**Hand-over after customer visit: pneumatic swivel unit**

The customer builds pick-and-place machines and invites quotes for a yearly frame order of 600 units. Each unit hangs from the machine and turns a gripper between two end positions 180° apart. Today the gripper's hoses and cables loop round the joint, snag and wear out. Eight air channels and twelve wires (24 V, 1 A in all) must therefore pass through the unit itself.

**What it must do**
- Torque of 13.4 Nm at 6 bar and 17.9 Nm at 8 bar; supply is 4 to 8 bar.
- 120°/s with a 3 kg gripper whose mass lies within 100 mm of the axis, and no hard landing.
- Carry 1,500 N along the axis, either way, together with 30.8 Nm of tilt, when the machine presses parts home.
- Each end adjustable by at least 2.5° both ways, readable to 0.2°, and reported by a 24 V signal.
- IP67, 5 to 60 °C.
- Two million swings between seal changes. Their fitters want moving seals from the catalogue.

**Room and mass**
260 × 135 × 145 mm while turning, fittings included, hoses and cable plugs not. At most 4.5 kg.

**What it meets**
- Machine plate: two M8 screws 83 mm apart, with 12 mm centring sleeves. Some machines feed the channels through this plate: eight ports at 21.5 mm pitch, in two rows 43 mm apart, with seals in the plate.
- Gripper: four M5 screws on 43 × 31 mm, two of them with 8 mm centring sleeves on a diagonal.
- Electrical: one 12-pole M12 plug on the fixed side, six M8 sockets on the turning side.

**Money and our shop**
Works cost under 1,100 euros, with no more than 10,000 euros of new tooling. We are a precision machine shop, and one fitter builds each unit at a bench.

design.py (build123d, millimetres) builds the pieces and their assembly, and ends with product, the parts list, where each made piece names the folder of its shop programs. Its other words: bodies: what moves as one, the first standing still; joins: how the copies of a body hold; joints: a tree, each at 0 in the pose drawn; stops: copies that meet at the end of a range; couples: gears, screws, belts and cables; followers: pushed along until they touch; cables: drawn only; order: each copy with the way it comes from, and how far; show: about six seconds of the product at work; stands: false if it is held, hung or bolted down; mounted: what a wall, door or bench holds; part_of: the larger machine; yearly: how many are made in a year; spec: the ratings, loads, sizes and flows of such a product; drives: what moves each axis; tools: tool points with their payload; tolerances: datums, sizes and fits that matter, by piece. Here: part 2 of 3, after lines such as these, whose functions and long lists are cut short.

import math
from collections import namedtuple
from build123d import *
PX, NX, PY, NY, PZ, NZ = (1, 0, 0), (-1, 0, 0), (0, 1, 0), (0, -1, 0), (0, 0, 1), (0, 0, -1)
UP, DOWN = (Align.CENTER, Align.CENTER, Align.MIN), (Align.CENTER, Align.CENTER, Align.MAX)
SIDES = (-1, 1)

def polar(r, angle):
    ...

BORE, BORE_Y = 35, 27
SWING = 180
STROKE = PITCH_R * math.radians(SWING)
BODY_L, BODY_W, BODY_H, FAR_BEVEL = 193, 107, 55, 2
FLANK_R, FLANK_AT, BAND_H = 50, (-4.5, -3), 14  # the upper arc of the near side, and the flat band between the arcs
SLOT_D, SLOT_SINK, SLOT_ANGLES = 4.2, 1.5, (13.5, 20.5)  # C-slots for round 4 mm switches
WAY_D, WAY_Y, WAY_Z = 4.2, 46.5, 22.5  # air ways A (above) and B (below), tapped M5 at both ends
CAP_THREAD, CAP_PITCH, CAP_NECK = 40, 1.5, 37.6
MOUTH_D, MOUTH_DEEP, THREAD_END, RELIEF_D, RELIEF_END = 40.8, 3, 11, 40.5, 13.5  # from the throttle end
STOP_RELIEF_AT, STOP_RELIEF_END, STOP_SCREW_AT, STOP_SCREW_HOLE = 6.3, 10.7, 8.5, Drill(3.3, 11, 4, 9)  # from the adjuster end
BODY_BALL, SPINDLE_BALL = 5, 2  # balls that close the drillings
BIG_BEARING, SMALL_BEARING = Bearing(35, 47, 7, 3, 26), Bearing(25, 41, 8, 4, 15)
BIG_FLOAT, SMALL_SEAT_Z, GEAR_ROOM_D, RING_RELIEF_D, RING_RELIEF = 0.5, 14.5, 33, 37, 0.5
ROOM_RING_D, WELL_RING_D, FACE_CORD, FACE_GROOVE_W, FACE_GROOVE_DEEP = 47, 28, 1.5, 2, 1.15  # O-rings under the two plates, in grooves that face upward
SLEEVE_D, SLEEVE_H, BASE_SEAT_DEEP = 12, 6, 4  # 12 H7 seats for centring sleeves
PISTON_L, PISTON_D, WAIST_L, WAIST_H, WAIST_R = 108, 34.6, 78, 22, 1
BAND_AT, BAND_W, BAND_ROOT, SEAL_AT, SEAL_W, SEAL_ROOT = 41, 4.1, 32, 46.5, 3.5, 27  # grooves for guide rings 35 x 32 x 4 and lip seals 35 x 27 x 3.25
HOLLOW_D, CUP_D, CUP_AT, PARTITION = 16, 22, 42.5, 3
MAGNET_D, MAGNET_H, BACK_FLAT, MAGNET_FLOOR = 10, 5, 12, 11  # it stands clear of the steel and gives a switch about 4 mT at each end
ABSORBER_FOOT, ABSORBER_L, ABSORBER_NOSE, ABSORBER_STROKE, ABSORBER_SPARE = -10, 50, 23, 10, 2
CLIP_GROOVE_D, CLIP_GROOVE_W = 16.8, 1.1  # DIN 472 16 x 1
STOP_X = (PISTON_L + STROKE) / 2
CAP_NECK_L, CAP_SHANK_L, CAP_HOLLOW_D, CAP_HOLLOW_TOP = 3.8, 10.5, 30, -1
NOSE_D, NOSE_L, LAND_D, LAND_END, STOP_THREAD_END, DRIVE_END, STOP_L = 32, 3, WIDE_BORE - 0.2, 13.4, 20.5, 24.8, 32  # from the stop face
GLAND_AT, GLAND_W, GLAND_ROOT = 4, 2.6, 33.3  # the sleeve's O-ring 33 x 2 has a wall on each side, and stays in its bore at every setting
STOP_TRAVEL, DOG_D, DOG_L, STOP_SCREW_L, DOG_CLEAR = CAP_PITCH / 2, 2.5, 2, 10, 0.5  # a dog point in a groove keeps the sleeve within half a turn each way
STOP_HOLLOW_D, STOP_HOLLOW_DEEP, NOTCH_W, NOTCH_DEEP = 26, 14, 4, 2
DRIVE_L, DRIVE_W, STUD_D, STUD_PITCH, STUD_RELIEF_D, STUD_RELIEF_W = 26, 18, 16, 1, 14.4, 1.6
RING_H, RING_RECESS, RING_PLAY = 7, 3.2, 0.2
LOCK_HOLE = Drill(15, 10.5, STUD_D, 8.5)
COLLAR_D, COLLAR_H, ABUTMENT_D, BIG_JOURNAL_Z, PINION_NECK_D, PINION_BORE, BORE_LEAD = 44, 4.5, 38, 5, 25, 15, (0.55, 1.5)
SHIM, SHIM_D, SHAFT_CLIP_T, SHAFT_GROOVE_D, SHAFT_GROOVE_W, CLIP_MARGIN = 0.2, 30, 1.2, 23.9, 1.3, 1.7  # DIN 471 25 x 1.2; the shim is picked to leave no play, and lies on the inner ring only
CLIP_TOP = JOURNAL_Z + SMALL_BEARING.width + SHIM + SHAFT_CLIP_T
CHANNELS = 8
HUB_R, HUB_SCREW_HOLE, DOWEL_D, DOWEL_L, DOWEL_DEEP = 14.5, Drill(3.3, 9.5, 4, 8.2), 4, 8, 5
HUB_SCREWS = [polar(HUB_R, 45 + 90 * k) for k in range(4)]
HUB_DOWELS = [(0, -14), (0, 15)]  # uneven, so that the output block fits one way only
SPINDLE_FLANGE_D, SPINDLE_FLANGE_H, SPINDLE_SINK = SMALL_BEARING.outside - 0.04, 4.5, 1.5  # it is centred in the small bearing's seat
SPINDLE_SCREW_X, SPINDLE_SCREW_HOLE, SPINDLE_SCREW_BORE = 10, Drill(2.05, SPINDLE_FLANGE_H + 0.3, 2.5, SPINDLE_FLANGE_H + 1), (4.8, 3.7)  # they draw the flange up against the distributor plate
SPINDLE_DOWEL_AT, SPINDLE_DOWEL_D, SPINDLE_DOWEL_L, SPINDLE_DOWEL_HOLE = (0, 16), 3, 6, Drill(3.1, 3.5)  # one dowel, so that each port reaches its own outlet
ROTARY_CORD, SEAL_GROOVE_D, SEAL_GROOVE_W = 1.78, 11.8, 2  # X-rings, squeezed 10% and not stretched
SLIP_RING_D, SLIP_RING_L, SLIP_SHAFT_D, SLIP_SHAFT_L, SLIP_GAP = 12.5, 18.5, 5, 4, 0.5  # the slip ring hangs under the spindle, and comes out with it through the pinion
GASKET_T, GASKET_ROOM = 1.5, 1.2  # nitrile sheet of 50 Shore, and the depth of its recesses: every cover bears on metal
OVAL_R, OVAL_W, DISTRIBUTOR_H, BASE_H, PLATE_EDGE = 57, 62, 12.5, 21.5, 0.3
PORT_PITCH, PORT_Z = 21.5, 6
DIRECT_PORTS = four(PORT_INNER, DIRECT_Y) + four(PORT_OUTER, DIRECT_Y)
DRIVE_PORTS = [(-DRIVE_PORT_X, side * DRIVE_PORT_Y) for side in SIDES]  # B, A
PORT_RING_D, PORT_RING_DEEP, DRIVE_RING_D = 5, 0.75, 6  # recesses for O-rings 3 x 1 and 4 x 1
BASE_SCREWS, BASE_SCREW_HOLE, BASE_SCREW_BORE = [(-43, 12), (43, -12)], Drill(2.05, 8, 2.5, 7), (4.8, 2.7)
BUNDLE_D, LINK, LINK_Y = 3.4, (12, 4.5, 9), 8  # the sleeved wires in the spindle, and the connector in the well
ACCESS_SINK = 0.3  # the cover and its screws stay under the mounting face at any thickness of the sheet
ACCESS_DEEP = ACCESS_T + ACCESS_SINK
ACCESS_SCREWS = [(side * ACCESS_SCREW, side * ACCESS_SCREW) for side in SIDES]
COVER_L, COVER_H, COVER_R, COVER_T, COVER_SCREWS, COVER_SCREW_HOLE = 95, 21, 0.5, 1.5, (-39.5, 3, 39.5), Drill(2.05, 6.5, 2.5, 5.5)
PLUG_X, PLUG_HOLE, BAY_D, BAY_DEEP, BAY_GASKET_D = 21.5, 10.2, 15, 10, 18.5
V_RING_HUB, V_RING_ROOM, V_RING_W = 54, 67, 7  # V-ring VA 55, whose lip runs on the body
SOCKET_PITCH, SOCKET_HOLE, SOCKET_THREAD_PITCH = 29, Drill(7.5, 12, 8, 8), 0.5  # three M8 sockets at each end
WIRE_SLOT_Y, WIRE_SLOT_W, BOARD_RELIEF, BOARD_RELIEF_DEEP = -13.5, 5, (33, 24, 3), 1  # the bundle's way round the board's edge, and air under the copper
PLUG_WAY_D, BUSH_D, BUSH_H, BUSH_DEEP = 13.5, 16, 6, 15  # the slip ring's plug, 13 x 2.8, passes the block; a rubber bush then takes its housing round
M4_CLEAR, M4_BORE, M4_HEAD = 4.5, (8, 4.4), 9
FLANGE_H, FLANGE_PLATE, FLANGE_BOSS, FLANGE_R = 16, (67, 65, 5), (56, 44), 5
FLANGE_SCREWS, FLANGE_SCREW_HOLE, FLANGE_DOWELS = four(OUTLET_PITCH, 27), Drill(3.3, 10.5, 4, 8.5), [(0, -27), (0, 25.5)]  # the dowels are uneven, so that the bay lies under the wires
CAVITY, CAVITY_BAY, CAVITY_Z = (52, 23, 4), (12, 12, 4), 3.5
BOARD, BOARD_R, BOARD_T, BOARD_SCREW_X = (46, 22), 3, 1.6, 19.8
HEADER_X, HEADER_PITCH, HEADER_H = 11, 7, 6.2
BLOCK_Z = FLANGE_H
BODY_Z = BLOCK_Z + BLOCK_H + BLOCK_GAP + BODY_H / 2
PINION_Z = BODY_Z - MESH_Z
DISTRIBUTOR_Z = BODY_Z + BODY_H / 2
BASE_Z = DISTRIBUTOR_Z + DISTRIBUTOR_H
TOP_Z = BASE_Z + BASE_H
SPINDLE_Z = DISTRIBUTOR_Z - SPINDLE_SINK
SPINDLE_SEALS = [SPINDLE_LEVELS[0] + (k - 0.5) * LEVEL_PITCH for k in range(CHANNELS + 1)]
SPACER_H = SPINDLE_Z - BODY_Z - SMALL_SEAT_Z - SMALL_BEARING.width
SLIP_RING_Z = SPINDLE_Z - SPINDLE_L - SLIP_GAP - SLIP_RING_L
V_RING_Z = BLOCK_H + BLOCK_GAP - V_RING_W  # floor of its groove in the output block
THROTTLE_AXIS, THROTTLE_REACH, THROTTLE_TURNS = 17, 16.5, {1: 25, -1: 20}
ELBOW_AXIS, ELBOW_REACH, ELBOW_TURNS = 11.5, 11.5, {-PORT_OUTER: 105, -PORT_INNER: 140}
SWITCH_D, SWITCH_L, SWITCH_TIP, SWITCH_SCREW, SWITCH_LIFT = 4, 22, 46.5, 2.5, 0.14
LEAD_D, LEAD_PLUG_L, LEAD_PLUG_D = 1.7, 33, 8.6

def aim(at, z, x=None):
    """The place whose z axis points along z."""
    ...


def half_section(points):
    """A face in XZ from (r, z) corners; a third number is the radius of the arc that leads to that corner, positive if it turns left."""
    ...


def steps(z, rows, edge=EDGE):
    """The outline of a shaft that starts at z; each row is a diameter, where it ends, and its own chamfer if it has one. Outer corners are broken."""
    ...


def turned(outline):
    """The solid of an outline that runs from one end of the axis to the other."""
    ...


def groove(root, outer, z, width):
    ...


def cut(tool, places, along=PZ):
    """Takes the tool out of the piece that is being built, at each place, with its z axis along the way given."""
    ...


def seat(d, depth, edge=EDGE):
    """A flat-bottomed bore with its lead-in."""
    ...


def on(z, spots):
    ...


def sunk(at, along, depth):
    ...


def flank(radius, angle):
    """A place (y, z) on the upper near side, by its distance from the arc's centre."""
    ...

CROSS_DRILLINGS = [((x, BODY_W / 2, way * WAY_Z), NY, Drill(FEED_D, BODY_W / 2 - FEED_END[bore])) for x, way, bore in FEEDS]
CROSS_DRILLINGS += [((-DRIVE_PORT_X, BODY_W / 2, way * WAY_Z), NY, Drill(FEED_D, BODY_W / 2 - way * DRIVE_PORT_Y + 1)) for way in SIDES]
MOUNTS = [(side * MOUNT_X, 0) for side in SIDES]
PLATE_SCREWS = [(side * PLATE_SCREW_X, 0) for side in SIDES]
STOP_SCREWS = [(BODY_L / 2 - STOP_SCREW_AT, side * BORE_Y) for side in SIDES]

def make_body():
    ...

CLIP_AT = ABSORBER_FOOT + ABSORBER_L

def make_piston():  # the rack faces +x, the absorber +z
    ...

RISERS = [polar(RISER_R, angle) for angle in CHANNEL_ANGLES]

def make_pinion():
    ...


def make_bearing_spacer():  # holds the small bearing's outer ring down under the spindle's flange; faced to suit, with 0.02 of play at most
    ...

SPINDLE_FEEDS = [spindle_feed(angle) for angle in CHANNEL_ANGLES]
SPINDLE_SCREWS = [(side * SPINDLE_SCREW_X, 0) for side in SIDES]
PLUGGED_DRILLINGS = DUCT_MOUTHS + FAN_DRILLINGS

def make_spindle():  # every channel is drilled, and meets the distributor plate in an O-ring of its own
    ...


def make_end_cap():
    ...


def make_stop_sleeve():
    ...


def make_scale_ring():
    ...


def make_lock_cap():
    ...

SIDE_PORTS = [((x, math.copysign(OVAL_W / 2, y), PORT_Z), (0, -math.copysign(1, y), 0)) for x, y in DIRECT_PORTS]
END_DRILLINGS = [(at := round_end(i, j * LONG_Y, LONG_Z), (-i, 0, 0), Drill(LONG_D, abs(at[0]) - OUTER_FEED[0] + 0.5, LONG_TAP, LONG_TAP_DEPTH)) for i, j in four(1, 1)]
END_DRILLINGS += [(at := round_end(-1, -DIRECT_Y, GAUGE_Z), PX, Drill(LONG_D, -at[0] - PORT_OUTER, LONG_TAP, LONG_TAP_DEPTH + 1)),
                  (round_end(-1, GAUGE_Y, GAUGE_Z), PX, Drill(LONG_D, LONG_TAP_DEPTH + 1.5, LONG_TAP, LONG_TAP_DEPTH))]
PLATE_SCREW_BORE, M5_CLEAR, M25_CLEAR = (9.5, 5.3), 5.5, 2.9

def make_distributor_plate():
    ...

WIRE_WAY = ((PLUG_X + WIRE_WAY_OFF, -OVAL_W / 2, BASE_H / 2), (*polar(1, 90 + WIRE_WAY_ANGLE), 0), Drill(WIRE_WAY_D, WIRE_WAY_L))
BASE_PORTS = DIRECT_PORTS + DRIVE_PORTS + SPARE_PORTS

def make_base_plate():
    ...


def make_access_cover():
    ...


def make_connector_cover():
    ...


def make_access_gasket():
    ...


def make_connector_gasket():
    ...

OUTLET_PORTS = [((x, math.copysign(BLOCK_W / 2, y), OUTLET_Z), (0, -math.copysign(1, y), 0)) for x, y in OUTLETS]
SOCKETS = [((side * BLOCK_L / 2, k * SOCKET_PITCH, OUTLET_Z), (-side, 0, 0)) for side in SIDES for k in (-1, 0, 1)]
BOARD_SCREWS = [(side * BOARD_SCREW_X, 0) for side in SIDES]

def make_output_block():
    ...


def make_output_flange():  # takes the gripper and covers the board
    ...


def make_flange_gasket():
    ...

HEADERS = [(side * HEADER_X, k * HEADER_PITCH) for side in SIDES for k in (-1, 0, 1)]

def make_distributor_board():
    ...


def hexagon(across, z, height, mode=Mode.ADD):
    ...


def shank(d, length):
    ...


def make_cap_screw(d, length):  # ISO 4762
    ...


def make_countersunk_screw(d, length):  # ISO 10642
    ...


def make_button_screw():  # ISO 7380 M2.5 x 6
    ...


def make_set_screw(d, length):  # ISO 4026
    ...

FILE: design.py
def make_stop_screw():  # ISO 4028 M4 x 10
    d = STOP_SCREW_HOLE.tap
    with BuildPart() as screw:
        add(turned([(DOG_D / 2, -STOP_SCREW_L), (DOG_D / 2, DOG_L - STOP_SCREW_L), (d / 2, DOG_L + (d - DOG_D) / 2 - STOP_SCREW_L), (d / 2, 0)]))
        hexagon(2, -2.5, 3, Mode.SUBTRACT)
    return screw.part


def make_x_ring():  # drawn unsqueezed, in the middle of its gland
    with BuildPart() as ring:
        with BuildSketch(Plane.XZ):
            with Locations(((SEAL_GROOVE_D + PINION_BORE) / 4, 0)):
                Rectangle(0.75 * ROTARY_CORD, 0.75 * ROTARY_CORD)
                with GridLocations(0.6 * ROTARY_CORD, 0.6 * ROTARY_CORD, 2, 2):
                    Circle(0.2 * ROTARY_CORD)
        revolve(axis=Axis.Z)
    return ring.part


def make_lip_seal():  # its lips face +z, and are drawn a little into bore and groove
    inner, outer, high = SEAL_ROOT / 2, BORE / 2, SEAL_W - 0.25
    section = [(inner, 0), (outer - 0.3, 0), (outer - 0.3, 1.3), (outer + 0.3, high - 0.3), (outer - 0.5, high), (outer - 1.5, 1.5), (inner + 1.3, 1.5), (inner + 0.6, high), (inner - 0.3, high - 0.3), (inner, 1.3)]
    with BuildPart() as seal:
        add(Solid.revolve(half_section(section).face(), 360, Axis.Z))
    return seal.part


def make_o_ring(bore, cord):
    with BuildPart() as ring:
        Torus((bore + cord) / 2, cord / 2)
    return ring.part


def make_ball(d):
    with BuildPart() as ball:
        Sphere(d / 2)
    return ball.part


def make_pin(d, length, edge):
    with BuildPart() as pin:
        add(turned(steps(0, [(d, length)], edge)))
    return pin.part


def make_ring(bore, outside, height, edge=0):
    with BuildPart() as ring:
        add(turned(steps(0, [(outside, height)], edge)) if edge else Solid.make_cylinder(outside / 2, height))
        cut(seat(bore, height, edge), [(0, 0, 0)])
    return ring.part


def make_guide_band():
    with BuildPart() as band:
        add(groove(BAND_ROOT, BORE - 0.06, 0.05, BAND_W - 0.1))
        Box(BORE, 1.2, 2 * BORE, align=(Align.MIN, Align.CENTER, Align.CENTER), mode=Mode.SUBTRACT)
    return band.part


def make_v_ring():  # as fitted, but its bore and lip are drawn a little into what they press on
    section = [(-0.7, 0), (4, 0), (5, 3.3), (1.6, 3.6), (1.6, 4.2), (5.8, 6.4), (5.4, V_RING_W + 0.1), (0.6, 5.5), (-0.7, 5.5)]
    with BuildPart() as ring:
        add(Solid.revolve(half_section([(V_RING_HUB / 2 + r, z) for r, z in section]).face(), 360, Axis.Z))
    return ring.part


def make_bearing_ring(bearing, side):
    """side: 1 for the outer ring, -1 for the inner one."""
    race = (bearing.bore + bearing.outside) / 2
    seat_d, lip_d = bearing.outside if side > 0 else bearing.bore, race + side * 0.6 * bearing.ball
    with BuildPart() as ring:
        with BuildSketch(Plane.XZ) as section:
            with Locations(((seat_d + lip_d) / 4, bearing.width / 2)):
                Rectangle(abs(seat_d - lip_d) / 2, bearing.width)
            chamfer(section.vertices(), 0.28)
            with Locations((race / 2, bearing.width / 2)):
                Circle(bearing.ball * 0.52, mode=Mode.SUBTRACT)
        revolve(axis=Axis.Z)
    return ring.part


def make_bearing_balls(bearing):
    race, middle, ball = (bearing.bore + bearing.outside) / 2, bearing.width / 2, bearing.ball
    with BuildPart() as balls:
        add(groove(race - 0.35 * ball, race + 0.35 * ball, middle - 0.2 * ball, 0.8 * ball))  # the cage
        with Locations((0, 0, middle)):
            with PolarLocations(race / 2, bearing.balls):
                Sphere(ball / 2)
    return balls.part


def make_slip_ring_housing():
    with BuildPart() as housing:
        add(turned(steps(0, [(SLIP_RING_D, SLIP_RING_L)])))
        cut(seat(SLIP_SHAFT_D + 0.1, SLIP_RING_L - 2, 0), [(0, 0, SLIP_RING_L)], NZ)
    return housing.part


def make_slip_ring_shaft():
    with BuildPart() as shaft:
        add(turned(steps(2.05, [(SLIP_SHAFT_D, SLIP_RING_L + SLIP_GAP + SLIP_SHAFT_L)], 0.2)))
    return shaft.part


def make_link(shroud):
    """One half of the connector in the well, along x from its wires; the plug's nose lies in the socket's shroud"""
    length, thick, high = LINK
    with BuildPart() as half:
        with Locations((0, 0, high / 2)):
            Box(length / 3, thick, high, align=(Align.MIN, Align.CENTER, Align.CENTER))
            with Locations((length / 2, 0, 0)):
                if shroud:
                    Box(length / 3, thick, high)
                Box(length / 3, thick - 1.2, high - 1.2, mode=Mode.SUBTRACT if shroud else Mode.ADD)
    return half.part


def make_shaft_circlip():  # DIN 471 25 x 1.2
    inner, back, lug, gap = SHAFT_GROOVE_D / 2, 3, 4.4, 3.6
    across = (gap + lug) / 2
    with BuildPart() as ring:
        with BuildSketch():
            with Locations((0, 0.2 * back)):
                Circle(inner + 0.8 * back)
            with Locations((-across, -0.6 * inner), (across, -0.6 * inner)):
                Rectangle(lug, inner + lug, align=(Align.CENTER, Align.MAX))
            Circle(inner + lug, mode=Mode.INTERSECT)
            Circle(inner, mode=Mode.SUBTRACT)
            Rectangle(gap, inner + 2 * lug, align=(Align.CENTER, Align.MAX), mode=Mode.SUBTRACT)
            with Locations(*[(side * across, -math.sqrt((inner + lug / 2) ** 2 - across**2)) for side in SIDES]):
                Circle(1, mode=Mode.SUBTRACT)
        extrude(amount=SHAFT_CLIP_T)
    return ring.part


def make_bore_circlip():  # DIN 472 16 x 1
    outer, back, lug, eye, gap = CLIP_GROOVE_D / 2, 2, 3.8, 1.7, 4.2
    reach, across = outer - lug + eye, gap / 2 + eye
    turn = math.asin(across / reach)
    with BuildPart() as ring:
        with BuildSketch():
            Circle(outer + back)
            with Locations((0, -0.2 * back)):
                Circle(outer - 0.8 * back, mode=Mode.SUBTRACT)
            with Locations(Location((0, 0, 0), (0, 0, math.degrees(turn))) * Location((-gap / 4, -outer))):
                Rectangle(2 * eye + gap / 2, 2 * lug)
            mirror(about=Plane.YZ)
            Circle(outer, mode=Mode.INTERSECT)
            Rectangle(gap, 2 * outer, align=(Align.CENTER, Align.MAX), mode=Mode.SUBTRACT)
            with Locations(*[(side * across, -reach * math.cos(turn)) for side in SIDES]):
                Circle(eye / 2, mode=Mode.SUBTRACT)
        extrude(amount=1)
    return ring.part


ROD_D, ROD_BUTTON, ROD_HEAD = 4.8, 3, 4
ROD_TIP = PISTON_L / 2 + STOP_HOLLOW_DEEP + ABSORBER_STROKE - ABSORBER_FOOT  # right out, from the absorber's foot


def make_absorber_body():
    with BuildPart() as body:
        add(turned(steps(0, [(HOLLOW_D - 0.15, ABSORBER_L), (8, ABSORBER_L + ABSORBER_NOSE)])))
        cut(seat(10, ABSORBER_STROKE + ABSORBER_SPARE + ROD_HEAD + 1, 0), [(0, 0, ABSORBER_L - 5)], NZ)
        cut(seat(ROD_D + 0.1, ABSORBER_NOSE + 6, 0), [(0, 0, ABSORBER_L - 6)])
    return body.part


def make_absorber_rod():
    with BuildPart() as rod:
        add(turned(steps(ABSORBER_L - 5 - ROD_HEAD, [(9.9, ABSORBER_L - 5), (ROD_D, ROD_TIP - ROD_BUTTON), (8, ROD_TIP)], 0.3)))
    return rod.part


PLUG_RING_T, STUD_RING_T = 0.7, 1.2  # sealing rings under the base's port plugs and under the throttles


def make_port_plug(d, head, key, ring=0):
    with BuildPart() as plug:
        add(turned([*shank(d, 4), (d / 2, ring), (head / 2, ring), (head / 2, 1.7), (head / 2 - 0.4, 2.1)]))
        hexagon(key, -0.9, 4, Mode.SUBTRACT)
    return plug.part


def make_collar(tube, outside):
    """The release collar of a push-in fitting; its barbed sleeve is caught in the fitting below z = 0."""
    with BuildPart() as collar:
        add(turned(steps(-2.5, [(tube + 1.8, -1.7), (tube + 1.2, 0.4), (outside, 1.6)], 0.1)))
        cut(seat(tube + 0.1, 4.1, 0.3), [(0, 0, 1.6)], NZ)
    return collar.part


def tube_socket(tube, depth, at, along):
    cut(turned([(tube / 2 + 0.6, 0), (tube / 2 + 0.6, 1.7), (tube / 2 + 0.9, 1.7), (tube / 2 + 0.9, 2.5), (tube / 2 + 0.05, 2.5), (tube / 2 + 0.05, depth)]), [at], along)


FITTING_H = 9.6


def make_straight_fitting():
    with BuildPart() as fitting:
        add(turned([*shank(5, 4), (2.5, 0), (4.3, 0), (4.3, 5), (3.9, 5), (3.9, 5.8), (4.4, 5.8), (4.4, FITTING_H - 0.4), (4, FITTING_H)]))
        hexagon(9, 0, 3.5)
        cut(seat(2.5, FITTING_H + 4, 0), [(0, 0, -4)])
        tube_socket(4, 8.5, (0, 0, FITTING_H), NZ)
    return fitting.part


ELBOW_D, ELBOW_KNEE_D, ELBOW_RIB, ELBOW_HEX_H, ELBOW_BAND = 8.8, 7, 1.6, 3.2, 1.3


def make_elbow_stud():
    with BuildPart() as stud:
        add(turned([*shank(6, 4), (3, 0), (3, ELBOW_HEX_H + 3)]))
        hexagon(9.5, 0, ELBOW_HEX_H)
        cut(seat(2.5, ELBOW_HEX_H + 7, 0), [(0, 0, -4)])
    return stud.part


def make_elbow_body():
    mouth, r, knee = ELBOW_REACH - 1.6, ELBOW_D / 2, ELBOW_KNEE_D / 2
    with BuildPart() as body:
        add(turned([(r - 0.2, ELBOW_HEX_H), (r - 0.2, ELBOW_HEX_H + 3), (knee - 0.2, ELBOW_AXIS)]))
        with Locations(aim((0, 0, ELBOW_AXIS), PX)):
            add(turned([(knee - 0.1, 0), (r, mouth / 2), (r, mouth - ELBOW_BAND), (r - 0.8, mouth - ELBOW_BAND), (r - 0.8, mouth)]))
        with Locations((0, 0, ELBOW_AXIS)):
            Sphere(knee, rotation=(90, 0, 0))
            Box(2 * knee + 0.6, ELBOW_RIB, 2 * knee + 0.6)  # the rib round the knee
        cut(seat(6, 3, 0), [(0, 0, ELBOW_HEX_H)])
        cut(seat(2.5, ELBOW_AXIS + 1 - ELBOW_HEX_H, 0), [(0, 0, ELBOW_HEX_H)])
        tube_socket(4, mouth + 1.5, (mouth, 0, ELBOW_AXIS), NX)
    return body.part


THROTTLE_SEAL_AT, THROTTLE_SEAL_H = 8.5, 2.8


def make_throttle_body():
    mouth = THROTTLE_REACH - 1.6
    with BuildPart() as body:
        with Locations((0, 0, THROTTLE_AXIS)):
            Sphere(6.2, rotation=(90, 0, 0))
            Box(14, 9.2, 11.4, mode=Mode.INTERSECT)
        with Locations(aim((0, 0, THROTTLE_AXIS), PX)):
            Cylinder(4.3, mouth, align=UP)
        add(turned([*shank(5, 4), (2.5, 0), (2.5, 26), (1.9, 26), (1.9, 28.1), (1.5, 28.5)]))
        hexagon(8, STUD_RING_T, THROTTLE_SEAL_AT - STUD_RING_T)
        hexagon(8, THROTTLE_AXIS + 5.2, 3.6)  # the needle's lock nut
        with Locations((0, 0, 28.5)):
            Box(5, 0.6, 2, mode=Mode.SUBTRACT)
        cut(seat(2.5, THROTTLE_AXIS + 5, 0), [(0, 0, -4)])
        tube_socket(6, mouth - 4, (mouth, 0, THROTTLE_AXIS), NX)
        cut(seat(2, mouth, 0), [(0, 0, THROTTLE_AXIS)], PX)
    return body.part


# M12 A with twelve poles, IEC 61076-2-101; the key lies toward -x
PIN_SPOTS, PIN_D, PIN_SUNK = [polar(3.15, 40 * k) for k in range(9)] + [polar(1.2, 120 * k + 60) for k in range(3)], 0.76, 1.2
PANEL_PLUG_H, PANEL_PLUG_TAIL, PANEL_PLUG_CORE, PANEL_PLUG_DEEP, PANEL_THREAD, PANEL_KEY, SOLDER_CUP = 10, 6, 8.6, 9, (2.6, 8), 0.8, 2.5


def make_panel_plug_shell():
    with BuildPart() as shell:
        add(turned(steps(-PANEL_PLUG_TAIL, [(10, 0), (10.6, PANEL_THREAD[0]), (12, PANEL_THREAD[1]), (10.4, PANEL_PLUG_H)], 0.3)))
        hexagon(13, 0, 2)
        cut(seat(PANEL_PLUG_CORE, PANEL_PLUG_H + PANEL_PLUG_TAIL, 0.3), [(0, 0, PANEL_PLUG_H)], NZ)
        with Locations((-PANEL_PLUG_CORE / 2, 0, PANEL_PLUG_H)):
            Box(PANEL_KEY, PANEL_KEY, PANEL_PLUG_DEEP, align=DOWN)
    return shell.part


def make_insert(d, z0, z1, spots, pin):
    with BuildPart() as insert:
        with BuildSketch(Plane.XY.offset(z0)):
            Circle(d / 2)
            with Locations(*spots):
                Circle(pin / 2, mode=Mode.SUBTRACT)
        extrude(amount=z1 - z0)
    return insert.part


def make_contacts(z0, z1, spots, pin):
    with BuildPart() as contacts:
        with BuildSketch(Plane.XY.offset(z0)):
            with Locations(*spots):
                Circle(pin / 2)
        extrude(amount=z1 - z0)
    return contacts.part


def make_panel_nut():
    with BuildPart() as nut:
        hexagon(12, 0, 2.5)
        cut(seat(10, 2.5, 0), [(0, 0, 0)])
    return nut.part


SOCKET_H, SOCKET_TAIL = 11, 6
SOCKET_SPOTS = {3: [polar(1.7, a) for a in (0, 90, 180)], 4: [(side * x, y) for x, y in ((1.7, -0.5), (1.08, 1.45)) for side in SIDES]}  # M8 A, IEC 61076-2-104: the uneven places are the key


def make_socket(poles):
    with BuildPart() as socket:
        add(turned(steps(-SOCKET_TAIL, [(8, 0), (9, SOCKET_H)], 0.4)))
        hexagon(10, 0, 2.5)
        add(groove(5.4, 8, SOCKET_H - 7, 7), mode=Mode.SUBTRACT)  # takes the screw of an M8 cable plug
        cut(seat(1, 6, 0), on(SOCKET_H, SOCKET_SPOTS[poles]), NZ)
        with Locations(*on(-SOCKET_TAIL, SOCKET_SPOTS[poles])):
            Cylinder(0.5, 2, align=DOWN)
    return socket.part


def make_header(poles):
    """A keyed 1 mm wire-to-board header with its plug in it."""
    with BuildPart() as header:
        Box(poles + 2, 2.9, 4.25, align=UP)
        Box(poles + 0.6, 2, HEADER_H, align=UP)
        with Locations((0, 0, HEADER_H)):
            Box(poles + 2, 2.6, 1, align=DOWN)
    return header.part


def make_switch():
    """It lies along z from its tip, with its screw along x."""
    with BuildPart() as switch:
        add(turned(steps(0, [(SWITCH_D, SWITCH_L)], 0.3)))
        cut(seat(2, SWITCH_D + 2, 0), [(SWITCH_D / 2 + 1, 0, SWITCH_SCREW)], NX)
    return switch.part


LEAD_NUT_L = 11


def make_lead_plug_screw():
    with BuildPart() as screw:
        add(turned(steps(0, [(8, 5), (6.8, 6), (LEAD_PLUG_D, LEAD_NUT_L)], 0.5)))
        with Locations((0, 0, 6)):
            with PolarLocations(LEAD_PLUG_D / 2, 12, 15):  # the knurl
                Box(0.6, 0.8, LEAD_NUT_L, align=UP, mode=Mode.SUBTRACT)
        cut(seat(5.6, 5, 0), [(0, 0, 0)])
        with Locations(*SOCKET_SPOTS[3]):
            Cylinder(0.5, 6, align=UP)
    return screw.part


def make_lead_plug_grip():
    ribs = [point for k in range(7) for point in ((3.6 - k / 8, 17 + 2 * k), (3.6 - k / 8, 18.3 + 2 * k), (3.2 - k / 8, 18.3 + 2 * k), (3.2 - k / 8, 19 + 2 * k))]
    with BuildPart() as grip:
        add(turned([(3.7, LEAD_NUT_L), (3.7, 15), *ribs, (2.7, 31), (2.7, LEAD_PLUG_L - 0.8), (2.1, LEAD_PLUG_L)]))
    return grip.part


CLIP_EYE_Z = 4.2


def make_lead_clip():
    """A bar with an eye, which holds the lead along x."""
    with BuildPart() as clip:
        with BuildSketch():
            RectangleRounded(17, 5.5, 1)
            with Locations((-6, 0), (6, 0)):
                Circle(1.2, mode=Mode.SUBTRACT)
        extrude(amount=2.4)
        with BuildSketch(Plane.YZ):
            with Locations((0, CLIP_EYE_Z)):
                RectangleRounded(5.5, 5.5, 2)
                Circle(LEAD_D / 2, mode=Mode.SUBTRACT)
        extrude(amount=2.2, both=True)
    return clip.part


# ---------------------------------------------------------------- places


def lifted(z, at):
    return at[0], at[1], at[2] + z


def back(along):
    return tuple(-v for v in along)


BORES = [-BORE_Y, BORE_Y]  # near, far
PISTONS = [aim((side * STROKE / 2, side * BORE_Y, BODY_Z), PX, (0, -side, 0)) for side in SIDES]
RODS_IN = [0, ABSORBER_STROKE]
COVER_Y, GASKET_OVER = -OVAL_W / 2, (GASKET_T - GASKET_ROOM) / 2  # gaskets and O-rings are drawn unsqueezed
COVER_Z = BASE_Z + BASE_H / 2
PANEL_PLUG = aim((PLUG_X, COVER_Y - COVER_T, COVER_Z), NY, PZ)
THROTTLES = [aim((-BODY_L / 2, WAY_Y, BODY_Z + way * WAY_Z), NX, (0, *polar(1, turn))) for way, turn in THROTTLE_TURNS.items()]
ELBOWS = [aim((x, -OVAL_W / 2, DISTRIBUTOR_Z + PORT_Z), NY, (polar(1, turn)[0], 0, polar(1, turn)[1])) for x, turn in ELBOW_TURNS.items()]
PLUGGED_PORTS = [(at, along) for at, along in SIDE_PORTS if at[1] > 0 or at[0] not in ELBOW_TURNS]
FITTINGS = [aim(lifted(BLOCK_Z, at), back(along), PZ) for at, along in OUTLET_PORTS if at[1] < 0]
SWITCH_OUT = (0, *polar(1, 180 - SLOT_ANGLES[1]))
SLOT_Y, SLOT_Z = flank(FLANK_R - SLOT_SINK + SWITCH_LIFT, SLOT_ANGLES[1])
SWITCHES = [aim((side * SWITCH_TIP, SLOT_Y, BODY_Z + SLOT_Z), (-side, 0, 0), SWITCH_OUT) for side in SIDES]
SWITCH_SCREW_TOP = 0.9
BOARD_FACE = BLOCK_Z - BOARD_T  # the board hangs under the block, its headers facing the flange
PLUG_TIP_Z, LEAD_Z = BOARD_FACE - HEADER_H, CAVITY_Z + 1.5
LINK_ENDS = [(side * LINK[0] / 2, LINK_Y, BASE_Z) for side in SIDES]  # the slip ring's, the panel plug's
LEAD_PLUGS = [((-99.5, 63, LEAD_PLUG_D / 2), (*polar(1, -85), 0)), ((-114.5, 48, LEAD_PLUG_D / 2), (*polar(1, -69), 0))]  # tip, and the way to the lead
LEAD_CLIPS = [((-96, 4.5, 0), (*polar(1, -83), 0)), ((-97.5, -15.5, 0), (*polar(1, -75), 0))]

if __name__ == "__main__":
    piston, end_cap, stop_sleeve, scale_ring, lock_cap = make_piston(), make_end_cap(), make_stop_sleeve(), make_scale_ring(), make_lock_cap()
    piston_seal, rotary_seal, stop_screw = make_lip_seal(), make_x_ring(), make_stop_screw()
    mouth_seal, sleeve_seal, port_seal, drive_seal = make_o_ring(37, 2), make_o_ring(33, 2), make_o_ring(3, 1), make_o_ring(4, 1)
    guide_band, magnet, bore_circlip = make_guide_band(), make_pin(MAGNET_D, MAGNET_H, 0.2), make_bore_circlip()
    absorber_body, absorber_rod = make_absorber_body(), make_absorber_rod()
    big_ball, small_ball, dowel = make_ball(BODY_BALL), make_ball(SPINDLE_BALL), make_pin(DOWEL_D, DOWEL_L, 0.4)
    centring_sleeve = make_ring(8.4, SLEEVE_D - 0.02, SLEEVE_H, 0.4)
    end_plug, direct_plug, switch_screw, spindle_screw = make_set_screw(4, 4), make_set_screw(3, 3), make_set_screw(2, 3), make_cap_screw(2.5, 10)
    plate_screw, base_screw, hub_screw, small_screw = make_cap_screw(5, 16), make_cap_screw(2.5, 25), make_cap_screw(4, 20), make_cap_screw(2, 6)
    access_screw, flange_screw, cover_screw = make_countersunk_screw(2, 8), make_countersunk_screw(4, 12), make_button_screw()
    base_port_plug, plug_ring, outlet_plug = make_port_plug(6, 10, 3.5, PLUG_RING_T), make_ring(6, 9.8, PLUG_RING_T), make_port_plug(5, 8, 2.5)
    elbow_band, stud_ring = make_ring(ELBOW_D - 1.6, ELBOW_D + 0.2, ELBOW_BAND), make_ring(5, 8, STUD_RING_T)
    fitting, collar, elbow_stud, elbow_body = make_straight_fitting(), make_collar(4, 8.4), make_elbow_stud(), make_elbow_body()
    throttle, throttle_seal, throttle_collar = make_throttle_body(), make_ring(5, 8.4, THROTTLE_SEAL_H), make_collar(6, 9)
    socket_3, socket_4, header = make_socket(3), make_socket(4), make_header(4)
    switch, lead_screw, lead_grip, lead_clip = make_switch(), make_lead_plug_screw(), make_lead_plug_grip(), make_lead_clip()
    bearing_z = (BODY_Z - BODY_H / 2, BODY_Z + SMALL_SEAT_Z)

    assembly = Compound(children=[
        Location((0, 0, BODY_Z)) * make_body(),  # Body-1
        *[Location(sunk(lifted(BODY_Z, at), along, 2.5)) * big_ball for at, along, _ in CROSS_DRILLINGS],  # Body ball
        *[aim((BODY_L / 2, WAY_Y, BODY_Z + way * WAY_Z), PX) * outlet_plug for way in SIDES],  # Way plug
        *[place * piston for place in PISTONS],  # Piston
        *[place * aim((0, 0, side * SEAL_AT), (0, 0, side)) * piston_seal for place in PISTONS for side in SIDES],  # Piston seal
        *[place * Location((0, 0, z), (0, 0, 90)) * guide_band for place in PISTONS for z in (-BAND_AT - BAND_W, BAND_AT)],  # Guide band
        *[place * aim((-MAGNET_FLOOR, 0, 0), NX) * magnet for place in PISTONS],  # Magnet
        *[place * Location((0, 0, ABSORBER_FOOT)) * absorber_body for place in PISTONS],  # Absorber body
        *[place * Location((0, 0, ABSORBER_FOOT - pushed)) * absorber_rod for place, pushed in zip(PISTONS, RODS_IN)],  # Absorber rod
        *[place * Location((0, 0, CLIP_AT + 0.05)) * bore_circlip for place in PISTONS],  # Absorber circlip
        Location((0, 0, PINION_Z)) * make_pinion(),  # Pinion-1
        Location((0, 0, bearing_z[0])) * make_bearing_ring(BIG_BEARING, 1),  # Big bearing outer ring-1
        Location((0, 0, bearing_z[0])) * make_bearing_ring(BIG_BEARING, -1),  # Big bearing inner ring-1
        Location((0, 0, bearing_z[0])) * make_bearing_balls(BIG_BEARING),  # Big bearing balls-1
        Location((0, 0, bearing_z[1])) * make_bearing_ring(SMALL_BEARING, 1),  # Small bearing outer ring-1
        Location((0, 0, bearing_z[1])) * make_bearing_ring(SMALL_BEARING, -1),  # Small bearing inner ring-1
        Location((0, 0, bearing_z[1])) * make_bearing_balls(SMALL_BEARING),  # Small bearing balls-1
        Location((0, 0, SPINDLE_Z - SPACER_H)) * make_bearing_spacer(),  # Bearing spacer-1
        Location((0, 0, bearing_z[1] + SMALL_BEARING.width)) * make_ring(SMALL_BEARING.bore + 0.1, SHIM_D, SHIM),  # Shim-1
        Location((0, 0, PINION_Z + CLIP_TOP - SHAFT_CLIP_T)) * make_shaft_circlip(),  # Pinion circlip-1
        *[aim((-BODY_L / 2, y, BODY_Z), NX, PZ) * end_cap for y in BORES],  # End cap
        *[aim(((MOUTH_DEEP - BODY_L) / 2, y, BODY_Z), PX) * mouth_seal for y in BORES],  # Mouth seal
        *[aim((STOP_X, y, BODY_Z), PX, PZ) * stop_sleeve for y in BORES],  # Stop sleeve
        *[aim((STOP_X + GLAND_AT + GLAND_W / 2, y, BODY_Z), PX) * sleeve_seal for y in BORES],  # Sleeve seal
        *[aim(at, NZ) * stop_screw for at in on(BODY_Z - NOSE_D / 2 - DOG_CLEAR - STOP_SCREW_L, STOP_SCREWS)],  # Stop screw
        *[aim((BODY_L / 2, y, BODY_Z), PX, PZ) * scale_ring for y in BORES],  # Scale ring
        *[aim((BODY_L / 2 + RING_H, y, BODY_Z), PX, PZ) * lock_cap for y in BORES],  # Lock cap
        Location((0, 0, SPINDLE_Z)) * make_spindle(),  # Spindle-1
        *[Location(sunk(lifted(SPINDLE_Z, at), along, 1.05)) * small_ball for at, along, _ in PLUGGED_DRILLINGS],  # Spindle ball
        *[Location((0, 0, SPINDLE_Z + z)) * rotary_seal for z in SPINDLE_SEALS],  # Rotary seal
        Location((*SPINDLE_DOWEL_AT, SPINDLE_Z + SPINDLE_FLANGE_H - SPINDLE_DOWEL_L / 2)) * make_pin(SPINDLE_DOWEL_D, SPINDLE_DOWEL_L, 0.3),  # Spindle dowel-1
        *[Location(at) * port_seal for at in on(SPINDLE_Z + SPINDLE_FLANGE_H - PORT_RING_DEEP / 2, SPINDLE_FEEDS)],  # Feed seal
        *[Location(at) * spindle_screw for at in on(BASE_Z - SPINDLE_SCREW_BORE[1], SPINDLE_SCREWS)],  # Spindle screw
        Location((0, 0, SLIP_RING_Z)) * make_slip_ring_shaft(),  # Slip ring shaft-1
        Location((0, 0, SLIP_RING_Z)) * make_slip_ring_housing(),  # Slip ring housing-1
        Location((0, 0, DISTRIBUTOR_Z - FACE_GROOVE_DEEP / 2)) * make_o_ring(ROOM_RING_D, FACE_CORD),  # Spindle room seal-1
        *[Location((x, y, z - SLEEVE_H / 2)) * centring_sleeve for z in (DISTRIBUTOR_Z, BASE_Z) for x, y in MOUNTS],  # Centring sleeve
        *[Location(at) * drive_seal for at in on(DISTRIBUTOR_Z - PORT_RING_DEEP / 2, DRIVE_PORTS)],  # Drive port seal
        Location((0, 0, DISTRIBUTOR_Z)) * make_distributor_plate(),  # Distributor plate-1
        *[aim(sunk(lifted(DISTRIBUTOR_Z, at), along, 0.2 + abs(at[1]) / 25), back(along)) * end_plug for at, along, _ in END_DRILLINGS],  # Drilling plug
        *[Location(at) * plate_screw for at in on(BASE_Z - PLATE_SCREW_BORE[1], PLATE_SCREWS)],  # Plate screw
        *[Location(at) * port_seal for at in on(BASE_Z - PORT_RING_DEEP / 2, DIRECT_PORTS + DRIVE_PORTS)],  # Direct port seal

        Location((0, 0, BASE_Z - FACE_GROOVE_DEEP / 2)) * make_o_ring(WELL_RING_D, FACE_CORD),  # Well seal-1
        aim(LINK_ENDS[0], PZ, PX) * make_link(True),  # Link socket-1
        aim(LINK_ENDS[1], PZ, NX) * make_link(False),  # Link plug-1
        Location((0, 0, BASE_Z)) * make_base_plate(),  # Base plate-1
        *[Location(at) * base_screw for at in on(TOP_Z - BASE_SCREW_BORE[1], BASE_SCREWS)],  # Base screw
        *[Location(at) * direct_plug for at in on(TOP_Z - 0.2, BASE_PORTS)],  # Direct port plug
        Location((0, 0, TOP_Z - ACCESS_DEEP - GASKET_ROOM - GASKET_OVER)) * make_access_gasket(),  # Access gasket-1
        Location((0, 0, TOP_Z - ACCESS_DEEP)) * make_access_cover(),  # Access cover-1
        *[Location(at) * access_screw for at in on(TOP_Z - ACCESS_SINK, ACCESS_SCREWS)],  # Access screw
        aim((PLUG_X, COVER_Y + GASKET_ROOM + GASKET_OVER, COVER_Z), NY, PX) * make_connector_gasket(),  # Connector gasket-1
        aim((0, COVER_Y, COVER_Z), NY, PX) * make_connector_cover(),  # Connector cover-1
        *[aim((x, COVER_Y - COVER_T, COVER_Z), NY) * cover_screw for x in COVER_SCREWS],  # Cover screw
        PANEL_PLUG * make_panel_plug_shell(),  # Panel plug shell-1
        PANEL_PLUG * make_insert(PANEL_PLUG_CORE, -PANEL_PLUG_TAIL, PANEL_PLUG_H - PANEL_PLUG_DEEP, PIN_SPOTS, PIN_D),  # Panel plug insert-1
        PANEL_PLUG * make_contacts(-PANEL_PLUG_TAIL - SOLDER_CUP, PANEL_PLUG_H - PIN_SUNK, PIN_SPOTS, PIN_D),  # Panel plug pins-1
        PANEL_PLUG * Location((0, 0, -COVER_T - 2.5)) * make_panel_nut(),  # Panel nut-1
        *[aim(lifted(DISTRIBUTOR_Z, at), back(along)) * base_port_plug for at, along in PLUGGED_PORTS],  # Base port plug
        *[aim(lifted(DISTRIBUTOR_Z, at), back(along)) * plug_ring for at, along in PLUGGED_PORTS],  # Base port ring
        *[place * elbow_stud for place in ELBOWS],  # Elbow stud
        *[place * elbow_body for place in ELBOWS],  # Elbow body
        *[place * aim((ELBOW_REACH - 1.6, 0, ELBOW_AXIS), NX) * elbow_band for place in ELBOWS],  # Elbow band
        *[place * aim((ELBOW_REACH - 1.6, 0, ELBOW_AXIS), PX) * collar for place in ELBOWS],  # Elbow collar
        *[place * throttle for place in THROTTLES],  # Throttle body
        *[place * stud_ring for place in THROTTLES],  # Throttle seal
        *[place * Location((0, 0, THROTTLE_SEAL_AT)) * throttle_seal for place in THROTTLES],  # Throttle ring
        *[place * aim((THROTTLE_REACH - 1.6, 0, THROTTLE_AXIS), PX) * throttle_collar for place in THROTTLES],  # Throttle collar
        Location((0, 0, BLOCK_Z)) * make_output_block(),  # Output block-1
        Location((0, 0, BLOCK_Z + V_RING_Z)) * make_v_ring(),  # Bearing seal-1
        Location((0, 0, BLOCK_Z + BUSH_DEEP - BUSH_H)) * make_ring(SLIP_RING_D - 0.2, BUSH_D + 0.2, BUSH_H),  # Slip ring bush-1
        *[Location(at) * port_seal for at in on(PINION_Z - PORT_RING_DEEP / 2, RISERS)],  # Outlet seal
        *[Location(at) * dowel for at in on(PINION_Z - DOWEL_L / 2, HUB_DOWELS)],  # Hub dowel
        *[aim(at, NZ) * hub_screw for at in on(BLOCK_Z + M4_BORE[1], HUB_SCREWS)],  # Hub screw
        *[place * fitting for place in FITTINGS],  # Fitting body
        *[place * Location((0, 0, FITTING_H)) * collar for place in FITTINGS],  # Fitting collar
        *[aim(lifted(BLOCK_Z, at), back(along)) * outlet_plug for at, along in OUTLET_PORTS if at[1] > 0],  # Outlet plug
        *[aim(lifted(BLOCK_Z, at), back(along), PZ) * socket_4 for at, along in SOCKETS if at[1]],  # Four pole socket
        *[aim(lifted(BLOCK_Z, at), back(along), PZ) * socket_3 for at, along in SOCKETS if not at[1]],  # Three pole socket
        Location((0, 0, 0)) * make_output_flange(),  # Output flange-1
        Location((0, 0, FLANGE_H - GASKET_ROOM - GASKET_OVER)) * make_flange_gasket(),  # Flange gasket-1
        *[Location(at) * dowel for at in on(FLANGE_H - DOWEL_L / 2, FLANGE_DOWELS)],  # Flange dowel
        *[aim(at, NZ) * flange_screw for at in on(FLANGE_H - FLANGE_PLATE[2], FLANGE_SCREWS)],  # Flange screw
        aim((0, 0, BLOCK_Z), NZ, PX) * make_distributor_board(),  # Distributor board-1
        *[aim(at, NZ) * small_screw for at in on(BOARD_FACE, BOARD_SCREWS)],  # Board screw
        aim((0, 0, BOARD_FACE), NZ, PY) * make_header(12),  # Bundle header-1
        *[aim(at, NZ, PX) * header for at in on(BOARD_FACE, HEADERS)],  # Socket header
        *[place * switch for place in SWITCHES],  # Magnetic switch
        *[place * aim((SWITCH_SCREW_TOP, 0, SWITCH_SCREW), PX) * switch_screw for place in SWITCHES],  # Switch screw
        *[aim(at, along) * lead_screw for at, along in LEAD_PLUGS],  # Lead plug screw
        *[aim(at, along) * lead_grip for at, along in LEAD_PLUGS],  # Lead plug grip
        *[aim(at, PZ, along) * lead_clip for at, along in LEAD_CLIPS],  # Lead clip
    ])


def copies(name, *numbers):
    """copies("Pin", 4) is Pin-1 to Pin-4; copies("Pin", 3, 4) is Pin-3 and Pin-4."""
    first, last = numbers if len(numbers) > 1 else (1, numbers[0])
    return [f"{name}-{k}" for k in range(first, last + 1)]


def made(folder, material, finish, *threads):
    return {"folder": folder, "material": material, "finish": finish, **({"threads": list(threads)} if threads else {})}


def bought(name, material, finish, grams, *threads, **more):
    return {"bought": name, "material": material, "finish": finish, "grams": grams, **({"threads": list(threads)} if threads else {}), **more}


def thread(male, d, pitch, start, end):
    return {"male": male, "d": d, "pitch": pitch, "from": list(start), "to": list(end)}


def axial(male, d, pitch, z0, z1):
    return thread(male, d, pitch, (0, 0, z0), (0, 0, z1))


def o_ring(size):
    return {"bought": f"ORING {size}", "material": "rubber NBR", "finish": "black rubber"}


def piston_group(k):
    return [f"Piston-{k}", f"Absorber body-{k}", f"Absorber circlip-{k}", f"Magnet-{k}", *[copy for name in ("Piston seal", "Guide band") for copy in copies(name, 2 * k - 1, 2 * k)]]


def put(names, way, travel=30):
    return {"put": names if isinstance(names, list) else [names], "from": list(way), "travel": travel}


def piston_steps(k):
    side = SIDES[k - 1]
    return {"group": f"piston {k}", "steps": [
        {"put": [f"Piston-{k}"]}, put(f"Magnet-{k}", (0, side, 0), 12), put([f"Absorber body-{k}", f"Absorber rod-{k}"], PX, 70), put(f"Absorber circlip-{k}", PX, 45),
        put(f"Guide band-{2 * k - 1}", NX), put(f"Guide band-{2 * k}", PX, 45), put(f"Piston seal-{2 * k - 1}", NX), put(f"Piston seal-{2 * k}", PX, 40)]}


def switch_lead(side, route, k):
    """From the switch along its slot, down the near side and through its clip to its plug."""
    (tip, way), (clip, along) = LEAD_PLUGS[k], LEAD_CLIPS[k]
    start = [(side * (SWITCH_TIP - SWITCH_L), SLOT_Y, BODY_Z + SLOT_Z), (-side, 0, 0)]
    through = [start, *route, (lifted(CLIP_EYE_Z, clip), back(along)), (sunk(tip, way, LEAD_PLUG_L), back(way))]
    return {"d": LEAD_D, "finish": "black rubber", "through": [["frame", list(at), list(way)] for at, way in through]}


def loose_wires(through, body="output"):
    return {"d": 1, "finish": "grey plastic", "through": [[body, list(at), list(way)] for at, way in through]}


def bundle_tail():
    """The twelve wires of the slip ring's housing: round the board's edge to their header."""
    start, bend = SLIP_RING_Z, PLUG_TIP_Z - LEAD_Z
    return loose_wires([((0, 0, start), NZ), ((0, -bend, start - bend), NY), ((0, WIRE_SLOT_Y + bend, start - bend), NY), ((0, WIRE_SLOT_Y, start - 2 * bend), NZ),
                        ((0, WIRE_SLOT_Y, PLUG_TIP_Z), NZ), ((0, WIRE_SLOT_Y + bend, LEAD_Z), PY), ((0, -bend, LEAD_Z), PY), ((0, 0, PLUG_TIP_Z), PZ)])


def well_leads():
    """From the panel plug and from the spindle's bundle to the connector in the well, with slack to lift it out."""
    (socket, plug), (at, along, _) = [lifted(LINK[2] / 2, end) for end in LINK_ENDS], WIRE_WAY
    cups, high = (PLUG_X, COVER_Y - COVER_T + PANEL_PLUG_TAIL + SOLDER_CUP, COVER_Z), TOP_Z - 6
    pigtail = [(cups, along), (sunk(lifted(BASE_Z, at), along, 20), along), ((8, -5.5, high - 2), (-0.6, 0.8, 0.3)), ((1, 3, high), (-0.3, 1, 0)), ((4.5, 8, high), PX), ((10, 5.5, COVER_Z), (0.1, -0.2, -1)), (plug, NX)]
    bundle = [((0, 0, BASE_Z), PZ), ((0, -1.5, COVER_Z - 2), (0, -0.3, 1)), ((-4, -5, high - 1), (-1, -0.2, 0)), ((-9.5, 0, high - 2), (-0.2, 1, -0.3)), ((-9.5, 6, COVER_Z - 2), (0, 0.5, -1)), (socket, PX)]
    return [loose_wires(pigtail, "frame"), loose_wires(bundle, "frame")]


def socket_lead(header, socket):
    """From a header, round the board's end and along the block's trench to a socket's solder cups."""
    (x, y), (at, along) = header, socket
    out, end, bend = back(along), lifted(BLOCK_Z, sunk(at, along, SOCKET_TAIL + 2)), PLUG_TIP_Z - LEAD_Z
    rise, row = end[0] - out[0] * bend, (0, math.copysign(1, y), 0)
    trench = [((rise, y + row[1] * bend, end[2]), row), ((rise, end[1] - row[1] * bend, end[2]), row)] if y else []
    return loose_wires([((x, y, PLUG_TIP_Z), NZ), ((x + out[0] * bend, y, LEAD_Z), out), ((rise - out[0] * bend, y, LEAD_Z), out), ((rise, y, PLUG_TIP_Z), PZ),
                        ((rise, y, end[2] - bend), PZ), *trench, (end, out)])


def drive_flow(x, way, bore):
    """From a throttle's mouth to one of the four chambers."""
    mouth = THROTTLES[way < 0] * Location((THROTTLE_REACH - 3, 0, THROTTLE_AXIS))
    return {"of": "air", "bar": 8, "in": list(mouth.position), "out": [math.copysign(STOP_X + 5, x), bore * BORE_Y, BODY_Z + 8], "bore": 2}


def channel_flow(base, outlet):
    """From a side port of the base to the port under it in the output block."""
    return {"of": "air", "bar": 8, "in": list(lifted(DISTRIBUTOR_Z, sunk(*base, 5))), "out": list(lifted(BLOCK_Z, sunk(*outlet, 5)))}


ALUMINIUM, SHEET, GEAR_STEEL, NITRILE = "aluminium 6061-T6", "aluminium 5052-H32", "case-hardening steel 16MnCr5", "rubber NBR"
BRONZE, OLIVE, BLACK = "#b79c84 anodised aluminium", "#a09a62 anodised aluminium", "#17181c anodised aluminium"
BIG_BEARING_NAME = "thin section bearing 61807, 35 x 47 x 7, radial, 3.3 kN"
SMALL_BEARING_NAME = "thin section bearing 25 x 41 x 8, four-point, 2.9 kN"
SLIP_RING = "capsule slip ring 12.5 x 18.5 without flange, 12 ways, gold on gold, 48 V, 1.5 A a way, with leads"
LINK_NAME = "wire-to-wire connector, 1.25 mm pitch, 2 x 6 poles, keyed and latched, 50 V, 1.5 A"
BLANK_M5, BLANK_M6 = [f"blanking plug M{d} with sealing ring, hexagon socket" for d in (5, 6)]
ABSORBER = "hydraulic shock absorber cartridge 16 x 50 for pressure chambers to 10 bar, 12 mm stroke, return spring 25 N, 20 Nm a stroke"  # 8 bar pushes its rod in with 14.5 N
THROTTLE = "one-way throttle valve, banjo, extended M5 stud with sealing ring, 6 mm tube, exhaust air, 10 bar"
ELBOW = "miniature push-in elbow M6 with sealing ring, 4 mm tube, 10 bar"
STRAIGHT = "miniature push-in fitting M5 with sealing ring, 4 mm tube, straight, 10 bar"
PANEL = "panel plug M12 A, 12 pins, rear thread M10, 30 V, 1.5 A, IP67"
LEAD_PLUG = "moulded sensor cable plug M8 A, 3 pins, 30 V"
BIG_BEARING_PARTS, SMALL_BEARING_PARTS = [[f"{size} bearing {part}-1" for part in ("outer ring", "inner ring", "balls")] for size in ("Big", "Small")]
PANEL_PARTS = ["Panel plug shell-1", "Panel plug insert-1", "Panel plug pins-1"]
MM_A_DEGREE = STROKE / SWING

product = {
    "name": "Pneumatic swivel unit with air and electrical feed-through",
    "yearly": 600,
    "pieces": {
        "Body": made("body", "aluminium 6063-T6", BRONZE, *[thread(False, CAP_THREAD, CAP_PITCH, (side * (BODY_L / 2 - start), y, 0), (side * (BODY_L / 2 - end), y, 0))
                                                            for side, start, end in ((-1, MOUTH_DEEP, THREAD_END), (1, 0, STOP_RELIEF_AT)) for y in BORES]),
        "Piston": made("piston", GEAR_STEEL, "steel"),
        "Pinion": made("pinion", GEAR_STEEL, "ground steel"),
        "Spindle": made("spindle", ALUMINIUM, "#6e6a60 anodised aluminium"),
        "Bearing spacer": made("bearing_spacer", ALUMINIUM, "aluminium"),
        "End cap": made("end_cap", ALUMINIUM, BLACK, axial(True, CAP_THREAD, CAP_PITCH, -CAP_SHANK_L, -CAP_NECK_L)),
        "Stop sleeve": made("stop_sleeve", ALUMINIUM, BLACK, axial(True, CAP_THREAD, CAP_PITCH, LAND_END, STOP_THREAD_END), axial(True, STUD_D, STUD_PITCH, DRIVE_END + STUD_RELIEF_W, STOP_L)),
        "Scale ring": made("scale_ring", ALUMINIUM, BLACK),
        "Lock cap": made("lock_cap", ALUMINIUM, BLACK, axial(False, STUD_D, STUD_PITCH, 0, LOCK_HOLE.tap_depth)),
        "Distributor plate": made("distributor_plate", ALUMINIUM, OLIVE),
        "Base plate": made("base_plate", ALUMINIUM, OLIVE),
        "Access cover": made("access_cover", SHEET, BLACK),
        "Connector cover": made("connector_cover", SHEET, BLACK),
        "Output block": made("output_block", ALUMINIUM, BRONZE),
        "Output flange": made("output_flange", ALUMINIUM, BRONZE),
        "Access gasket": made("access_gasket", NITRILE, "black rubber"),
        "Connector gasket": made("connector_gasket", NITRILE, "black rubber"),
        "Flange gasket": made("flange_gasket", NITRILE, "black rubber"),
        "Distributor board": made("distributor_board", "FR4", "green plastic"),
        "Body ball": {"bought": "BALL 5"},
        "Spindle ball": {"bought": "BALL 2"},
        "Magnet": {"bought": "MAGNET 10x5"},
        "Way plug": bought(BLANK_M5, "brass", "nickel", 1.3, axial(True, 5, 0.8, 0, -4)),
        "Stop screw": bought("set screw with dog point ISO 4028 M4 x 10, 45H", "steel", "blackened steel", 0.7, axial(True, 4, 0.7, 0, DOG_L + 0.75 - STOP_SCREW_L)),
        "Drilling plug": {"bought": "ISO4026 M4x4", "finish": "zinc steel"},
        "Direct port plug": {"bought": "ISO4026 M3x3", "finish": "zinc steel"},
        "Switch screw": {"bought": "ISO4026 M2x3"},
        "Plate screw": {"bought": "ISO4762 M5x16"},
        "Base screw": {"bought": "ISO4762 M2.5x25", "finish": "zinc steel"},
        "Hub screw": {"bought": "ISO4762 M4x20"},
        "Board screw": {"bought": "ISO4762 M2x6"},
        "Spindle screw": {"bought": "ISO4762 M2.5x10"},
        "Access screw": {"bought": "ISO10642 M2x8", "finish": "zinc steel"},
        "Flange screw": {"bought": "ISO10642 M4x12"},
        "Cover screw": {"bought": "ISO7380 M2.5x6", "finish": "blackened steel"},
        "Hub dowel": {"bought": "ISO2338 4x8"},
        "Flange dowel": {"bought": "ISO2338 4x8"},
        "Spindle dowel": {"bought": "ISO2338 3x6"},
        "Piston seal": bought("pneumatic piston lip seal 35 x 27 x 3.25, U-cup, 16 bar", NITRILE, "black rubber", 1.1),
        "Rotary seal": bought("X-ring 11.89 x 1.78 for rotary duty, 80 Shore", NITRILE, "black rubber", 0.13),
        "Mouth seal": o_ring("37x2"),
        "Sleeve seal": o_ring("33x2"),
        "Feed seal": o_ring("3x1"),
        "Drive port seal": o_ring("4x1"),
        "Direct port seal": o_ring("3x1"),
        "Outlet seal": o_ring("3x1"),
        "Well seal": o_ring("28x1.5"),
        "Spindle room seal": o_ring("47x1.5"),
        "Bearing seal": bought("V-ring VA 55, axial lip seal, fitted width 7", NITRILE, "black rubber", 5),
        "Small bearing outer ring": bought(SMALL_BEARING_NAME, "bearing steel", "ground steel", 17.4),
        "Small bearing inner ring": bought(SMALL_BEARING_NAME, "bearing steel", "ground steel", 13.6),
        "Small bearing balls": bought(SMALL_BEARING_NAME, "steel balls in a brass cage", "brass", 4.5),
        "Big bearing outer ring": bought(BIG_BEARING_NAME, "bearing steel", "ground steel", 13.6),
        "Big bearing inner ring": bought(BIG_BEARING_NAME, "bearing steel", "ground steel", 11.7),
        "Big bearing balls": bought(BIG_BEARING_NAME, "steel balls in a brass cage", "brass", 3.3),
        "Shim": bought("precision shim ring 25 x 30 x 0.2, from a set in steps of 0.02", "steel strip, cold rolled", "steel", 0.33),
        "Pinion circlip": bought("shaft circlip DIN 471 25 x 1.2, groove 23.9 x 1.3", "spring steel", "blackened spring steel", 1.9, flexible=True),
        "Absorber circlip": bought("bore circlip DIN 472 16 x 1, groove 16.8 x 1.1", "spring steel", "blackened spring steel", 0.6, flexible=True),
        "Guide band": bought("piston guide ring 35 x 32 x 4, split", "acetal (POM)", "white plastic", 0.9, flexible=True),
        "Absorber body": bought(ABSORBER, "steel", "blackened steel", 48),
        "Absorber rod": bought(ABSORBER, "steel", "chrome", 8),
        "Centring sleeve": bought("centring sleeve 12 x 6, hardened", "steel", "ground steel", 2.6),
        "Slip ring shaft": bought(SLIP_RING, "brass", "nickel", 3),
        "Slip ring housing": bought(SLIP_RING, "pc", "black plastic", 4),
        "Slip ring bush": bought("rubber sleeve 12 x 16 x 6", NITRILE, "black rubber", 0.6),
        "Link socket": bought(LINK_NAME, "pa66", "white plastic", 0.4),
        "Link plug": bought(LINK_NAME, "pa66", "white plastic", 0.3),
        "Base port plug": bought(BLANK_M6, "brass", "nickel", 2, axial(True, 6, 1, 0, -4)),
        "Base port ring": bought(BLANK_M6, "pa6", "black plastic", 0.04),
        "Outlet plug": bought(BLANK_M5, "brass", "nickel", 1.3, axial(True, 5, 0.8, 0, -4)),
        "Elbow stud": bought(ELBOW, "brass", "nickel", 3, axial(True, 6, 1, 0, -4)),
        "Elbow body": bought(ELBOW, "pbt", "black plastic", 1.2),
        "Elbow band": bought(ELBOW, "stainless steel", "nickel", 0.2),
        "Elbow collar": bought(ELBOW, "pom", "#2c74dc plastic", 0.1),
        "Fitting body": bought(STRAIGHT, "brass", "nickel", 4, axial(True, 5, 0.8, 0, -4)),
        "Fitting collar": bought(STRAIGHT, "pom", "grey plastic", 0.1),
        "Throttle body": bought(THROTTLE, "brass", "nickel", 14, axial(True, 5, 0.8, 0, -4)),
        "Throttle seal": bought(THROTTLE, "pa6", "black plastic", 0.04),
        "Throttle ring": bought(THROTTLE, "pa6", "black plastic", 0.1),
        "Throttle collar": bought(THROTTLE, "pom", "dark grey plastic", 0.1),
        "Panel plug shell": bought(PANEL, "brass", "nickel", 6, axial(True, 10, 0.75, 0, -PANEL_PLUG_TAIL)),
        "Panel plug insert": bought(PANEL, "pa66", "black plastic", 0.8),
        "Panel plug pins": bought(PANEL, "brass", "gold", 0.9),
        "Panel nut": bought("panel nut M10 x 0.75, 12 across flats", "brass", "nickel", 1, axial(False, 10, 0.75, 0, 2.5)),
        "Four pole socket": bought("screw-in socket M8 A, 4 poles, 30 V, 3 A, IP67, with leads", "brass", "nickel", 4.5, axial(True, 8, SOCKET_THREAD_PITCH, 0, -SOCKET_TAIL)),
        "Three pole socket": bought("screw-in socket M8 A, 3 poles, 30 V, 3 A, IP67, with leads", "brass", "nickel", 4.5, axial(True, 8, SOCKET_THREAD_PITCH, 0, -SOCKET_TAIL)),
        "Bundle header": bought("wire-to-board connector JST SH, 12 poles, header with plug, 50 V, 1 A", "pa66", "white plastic", 0.4),
        "Socket header": bought("wire-to-board connector JST SH, 4 poles, header with plug, 50 V, 1 A", "pa66", "white plastic", 0.15),
        "Magnetic switch": bought("magnetic proximity sensor for 4 mm C-slot, PNP, 24 V, 50 mA", "pa66", "dark grey plastic", 1, thread(False, 2, 0.4, (2, 0, SWITCH_SCREW), (-2, 0, SWITCH_SCREW))),
        "Lead plug screw": bought(LEAD_PLUG, "brass", "nickel", 3),
        "Lead plug grip": bought(LEAD_PLUG, "pur", "dark grey plastic", 1.2),
        "Lead clip": bought("cable clip tag with eye, for 2 mm lead", "pa66", "#b4b2a2 plastic", 0.5),
    },
    # With the air off, a stop sleeve is turned by its scale ring and sets its end by 2.9 degrees (half a turn) each way, as far as its stop screw lets it; its lock cap then jams it.
    "bodies": {
        "frame": ["Body-1"],
        "output": ["Pinion-1", "Big bearing inner ring-1", "Small bearing inner ring-1", "Shim-1", "Pinion circlip-1", "Output block-1", "Bearing seal-1", "Slip ring housing-1", "Slip ring bush-1",
                   "Output flange-1", "Flange gasket-1", "Distributor board-1", "Bundle header-1", *copies("Outlet seal", CHANNELS), *copies("Hub dowel", 2), *copies("Hub screw", 4), *copies("Fitting body", 4),
                   *copies("Fitting collar", 4), *copies("Outlet plug", 4), *copies("Four pole socket", 4), *copies("Three pole socket", 2), *copies("Flange dowel", 2),
                   *copies("Flange screw", 4), *copies("Board screw", 2), *copies("Socket header", 6)],
        "near piston": piston_group(1),
        "far piston": piston_group(2),
        "near absorber rod": ["Absorber rod-1"],
        "far absorber rod": ["Absorber rod-2"],
    },
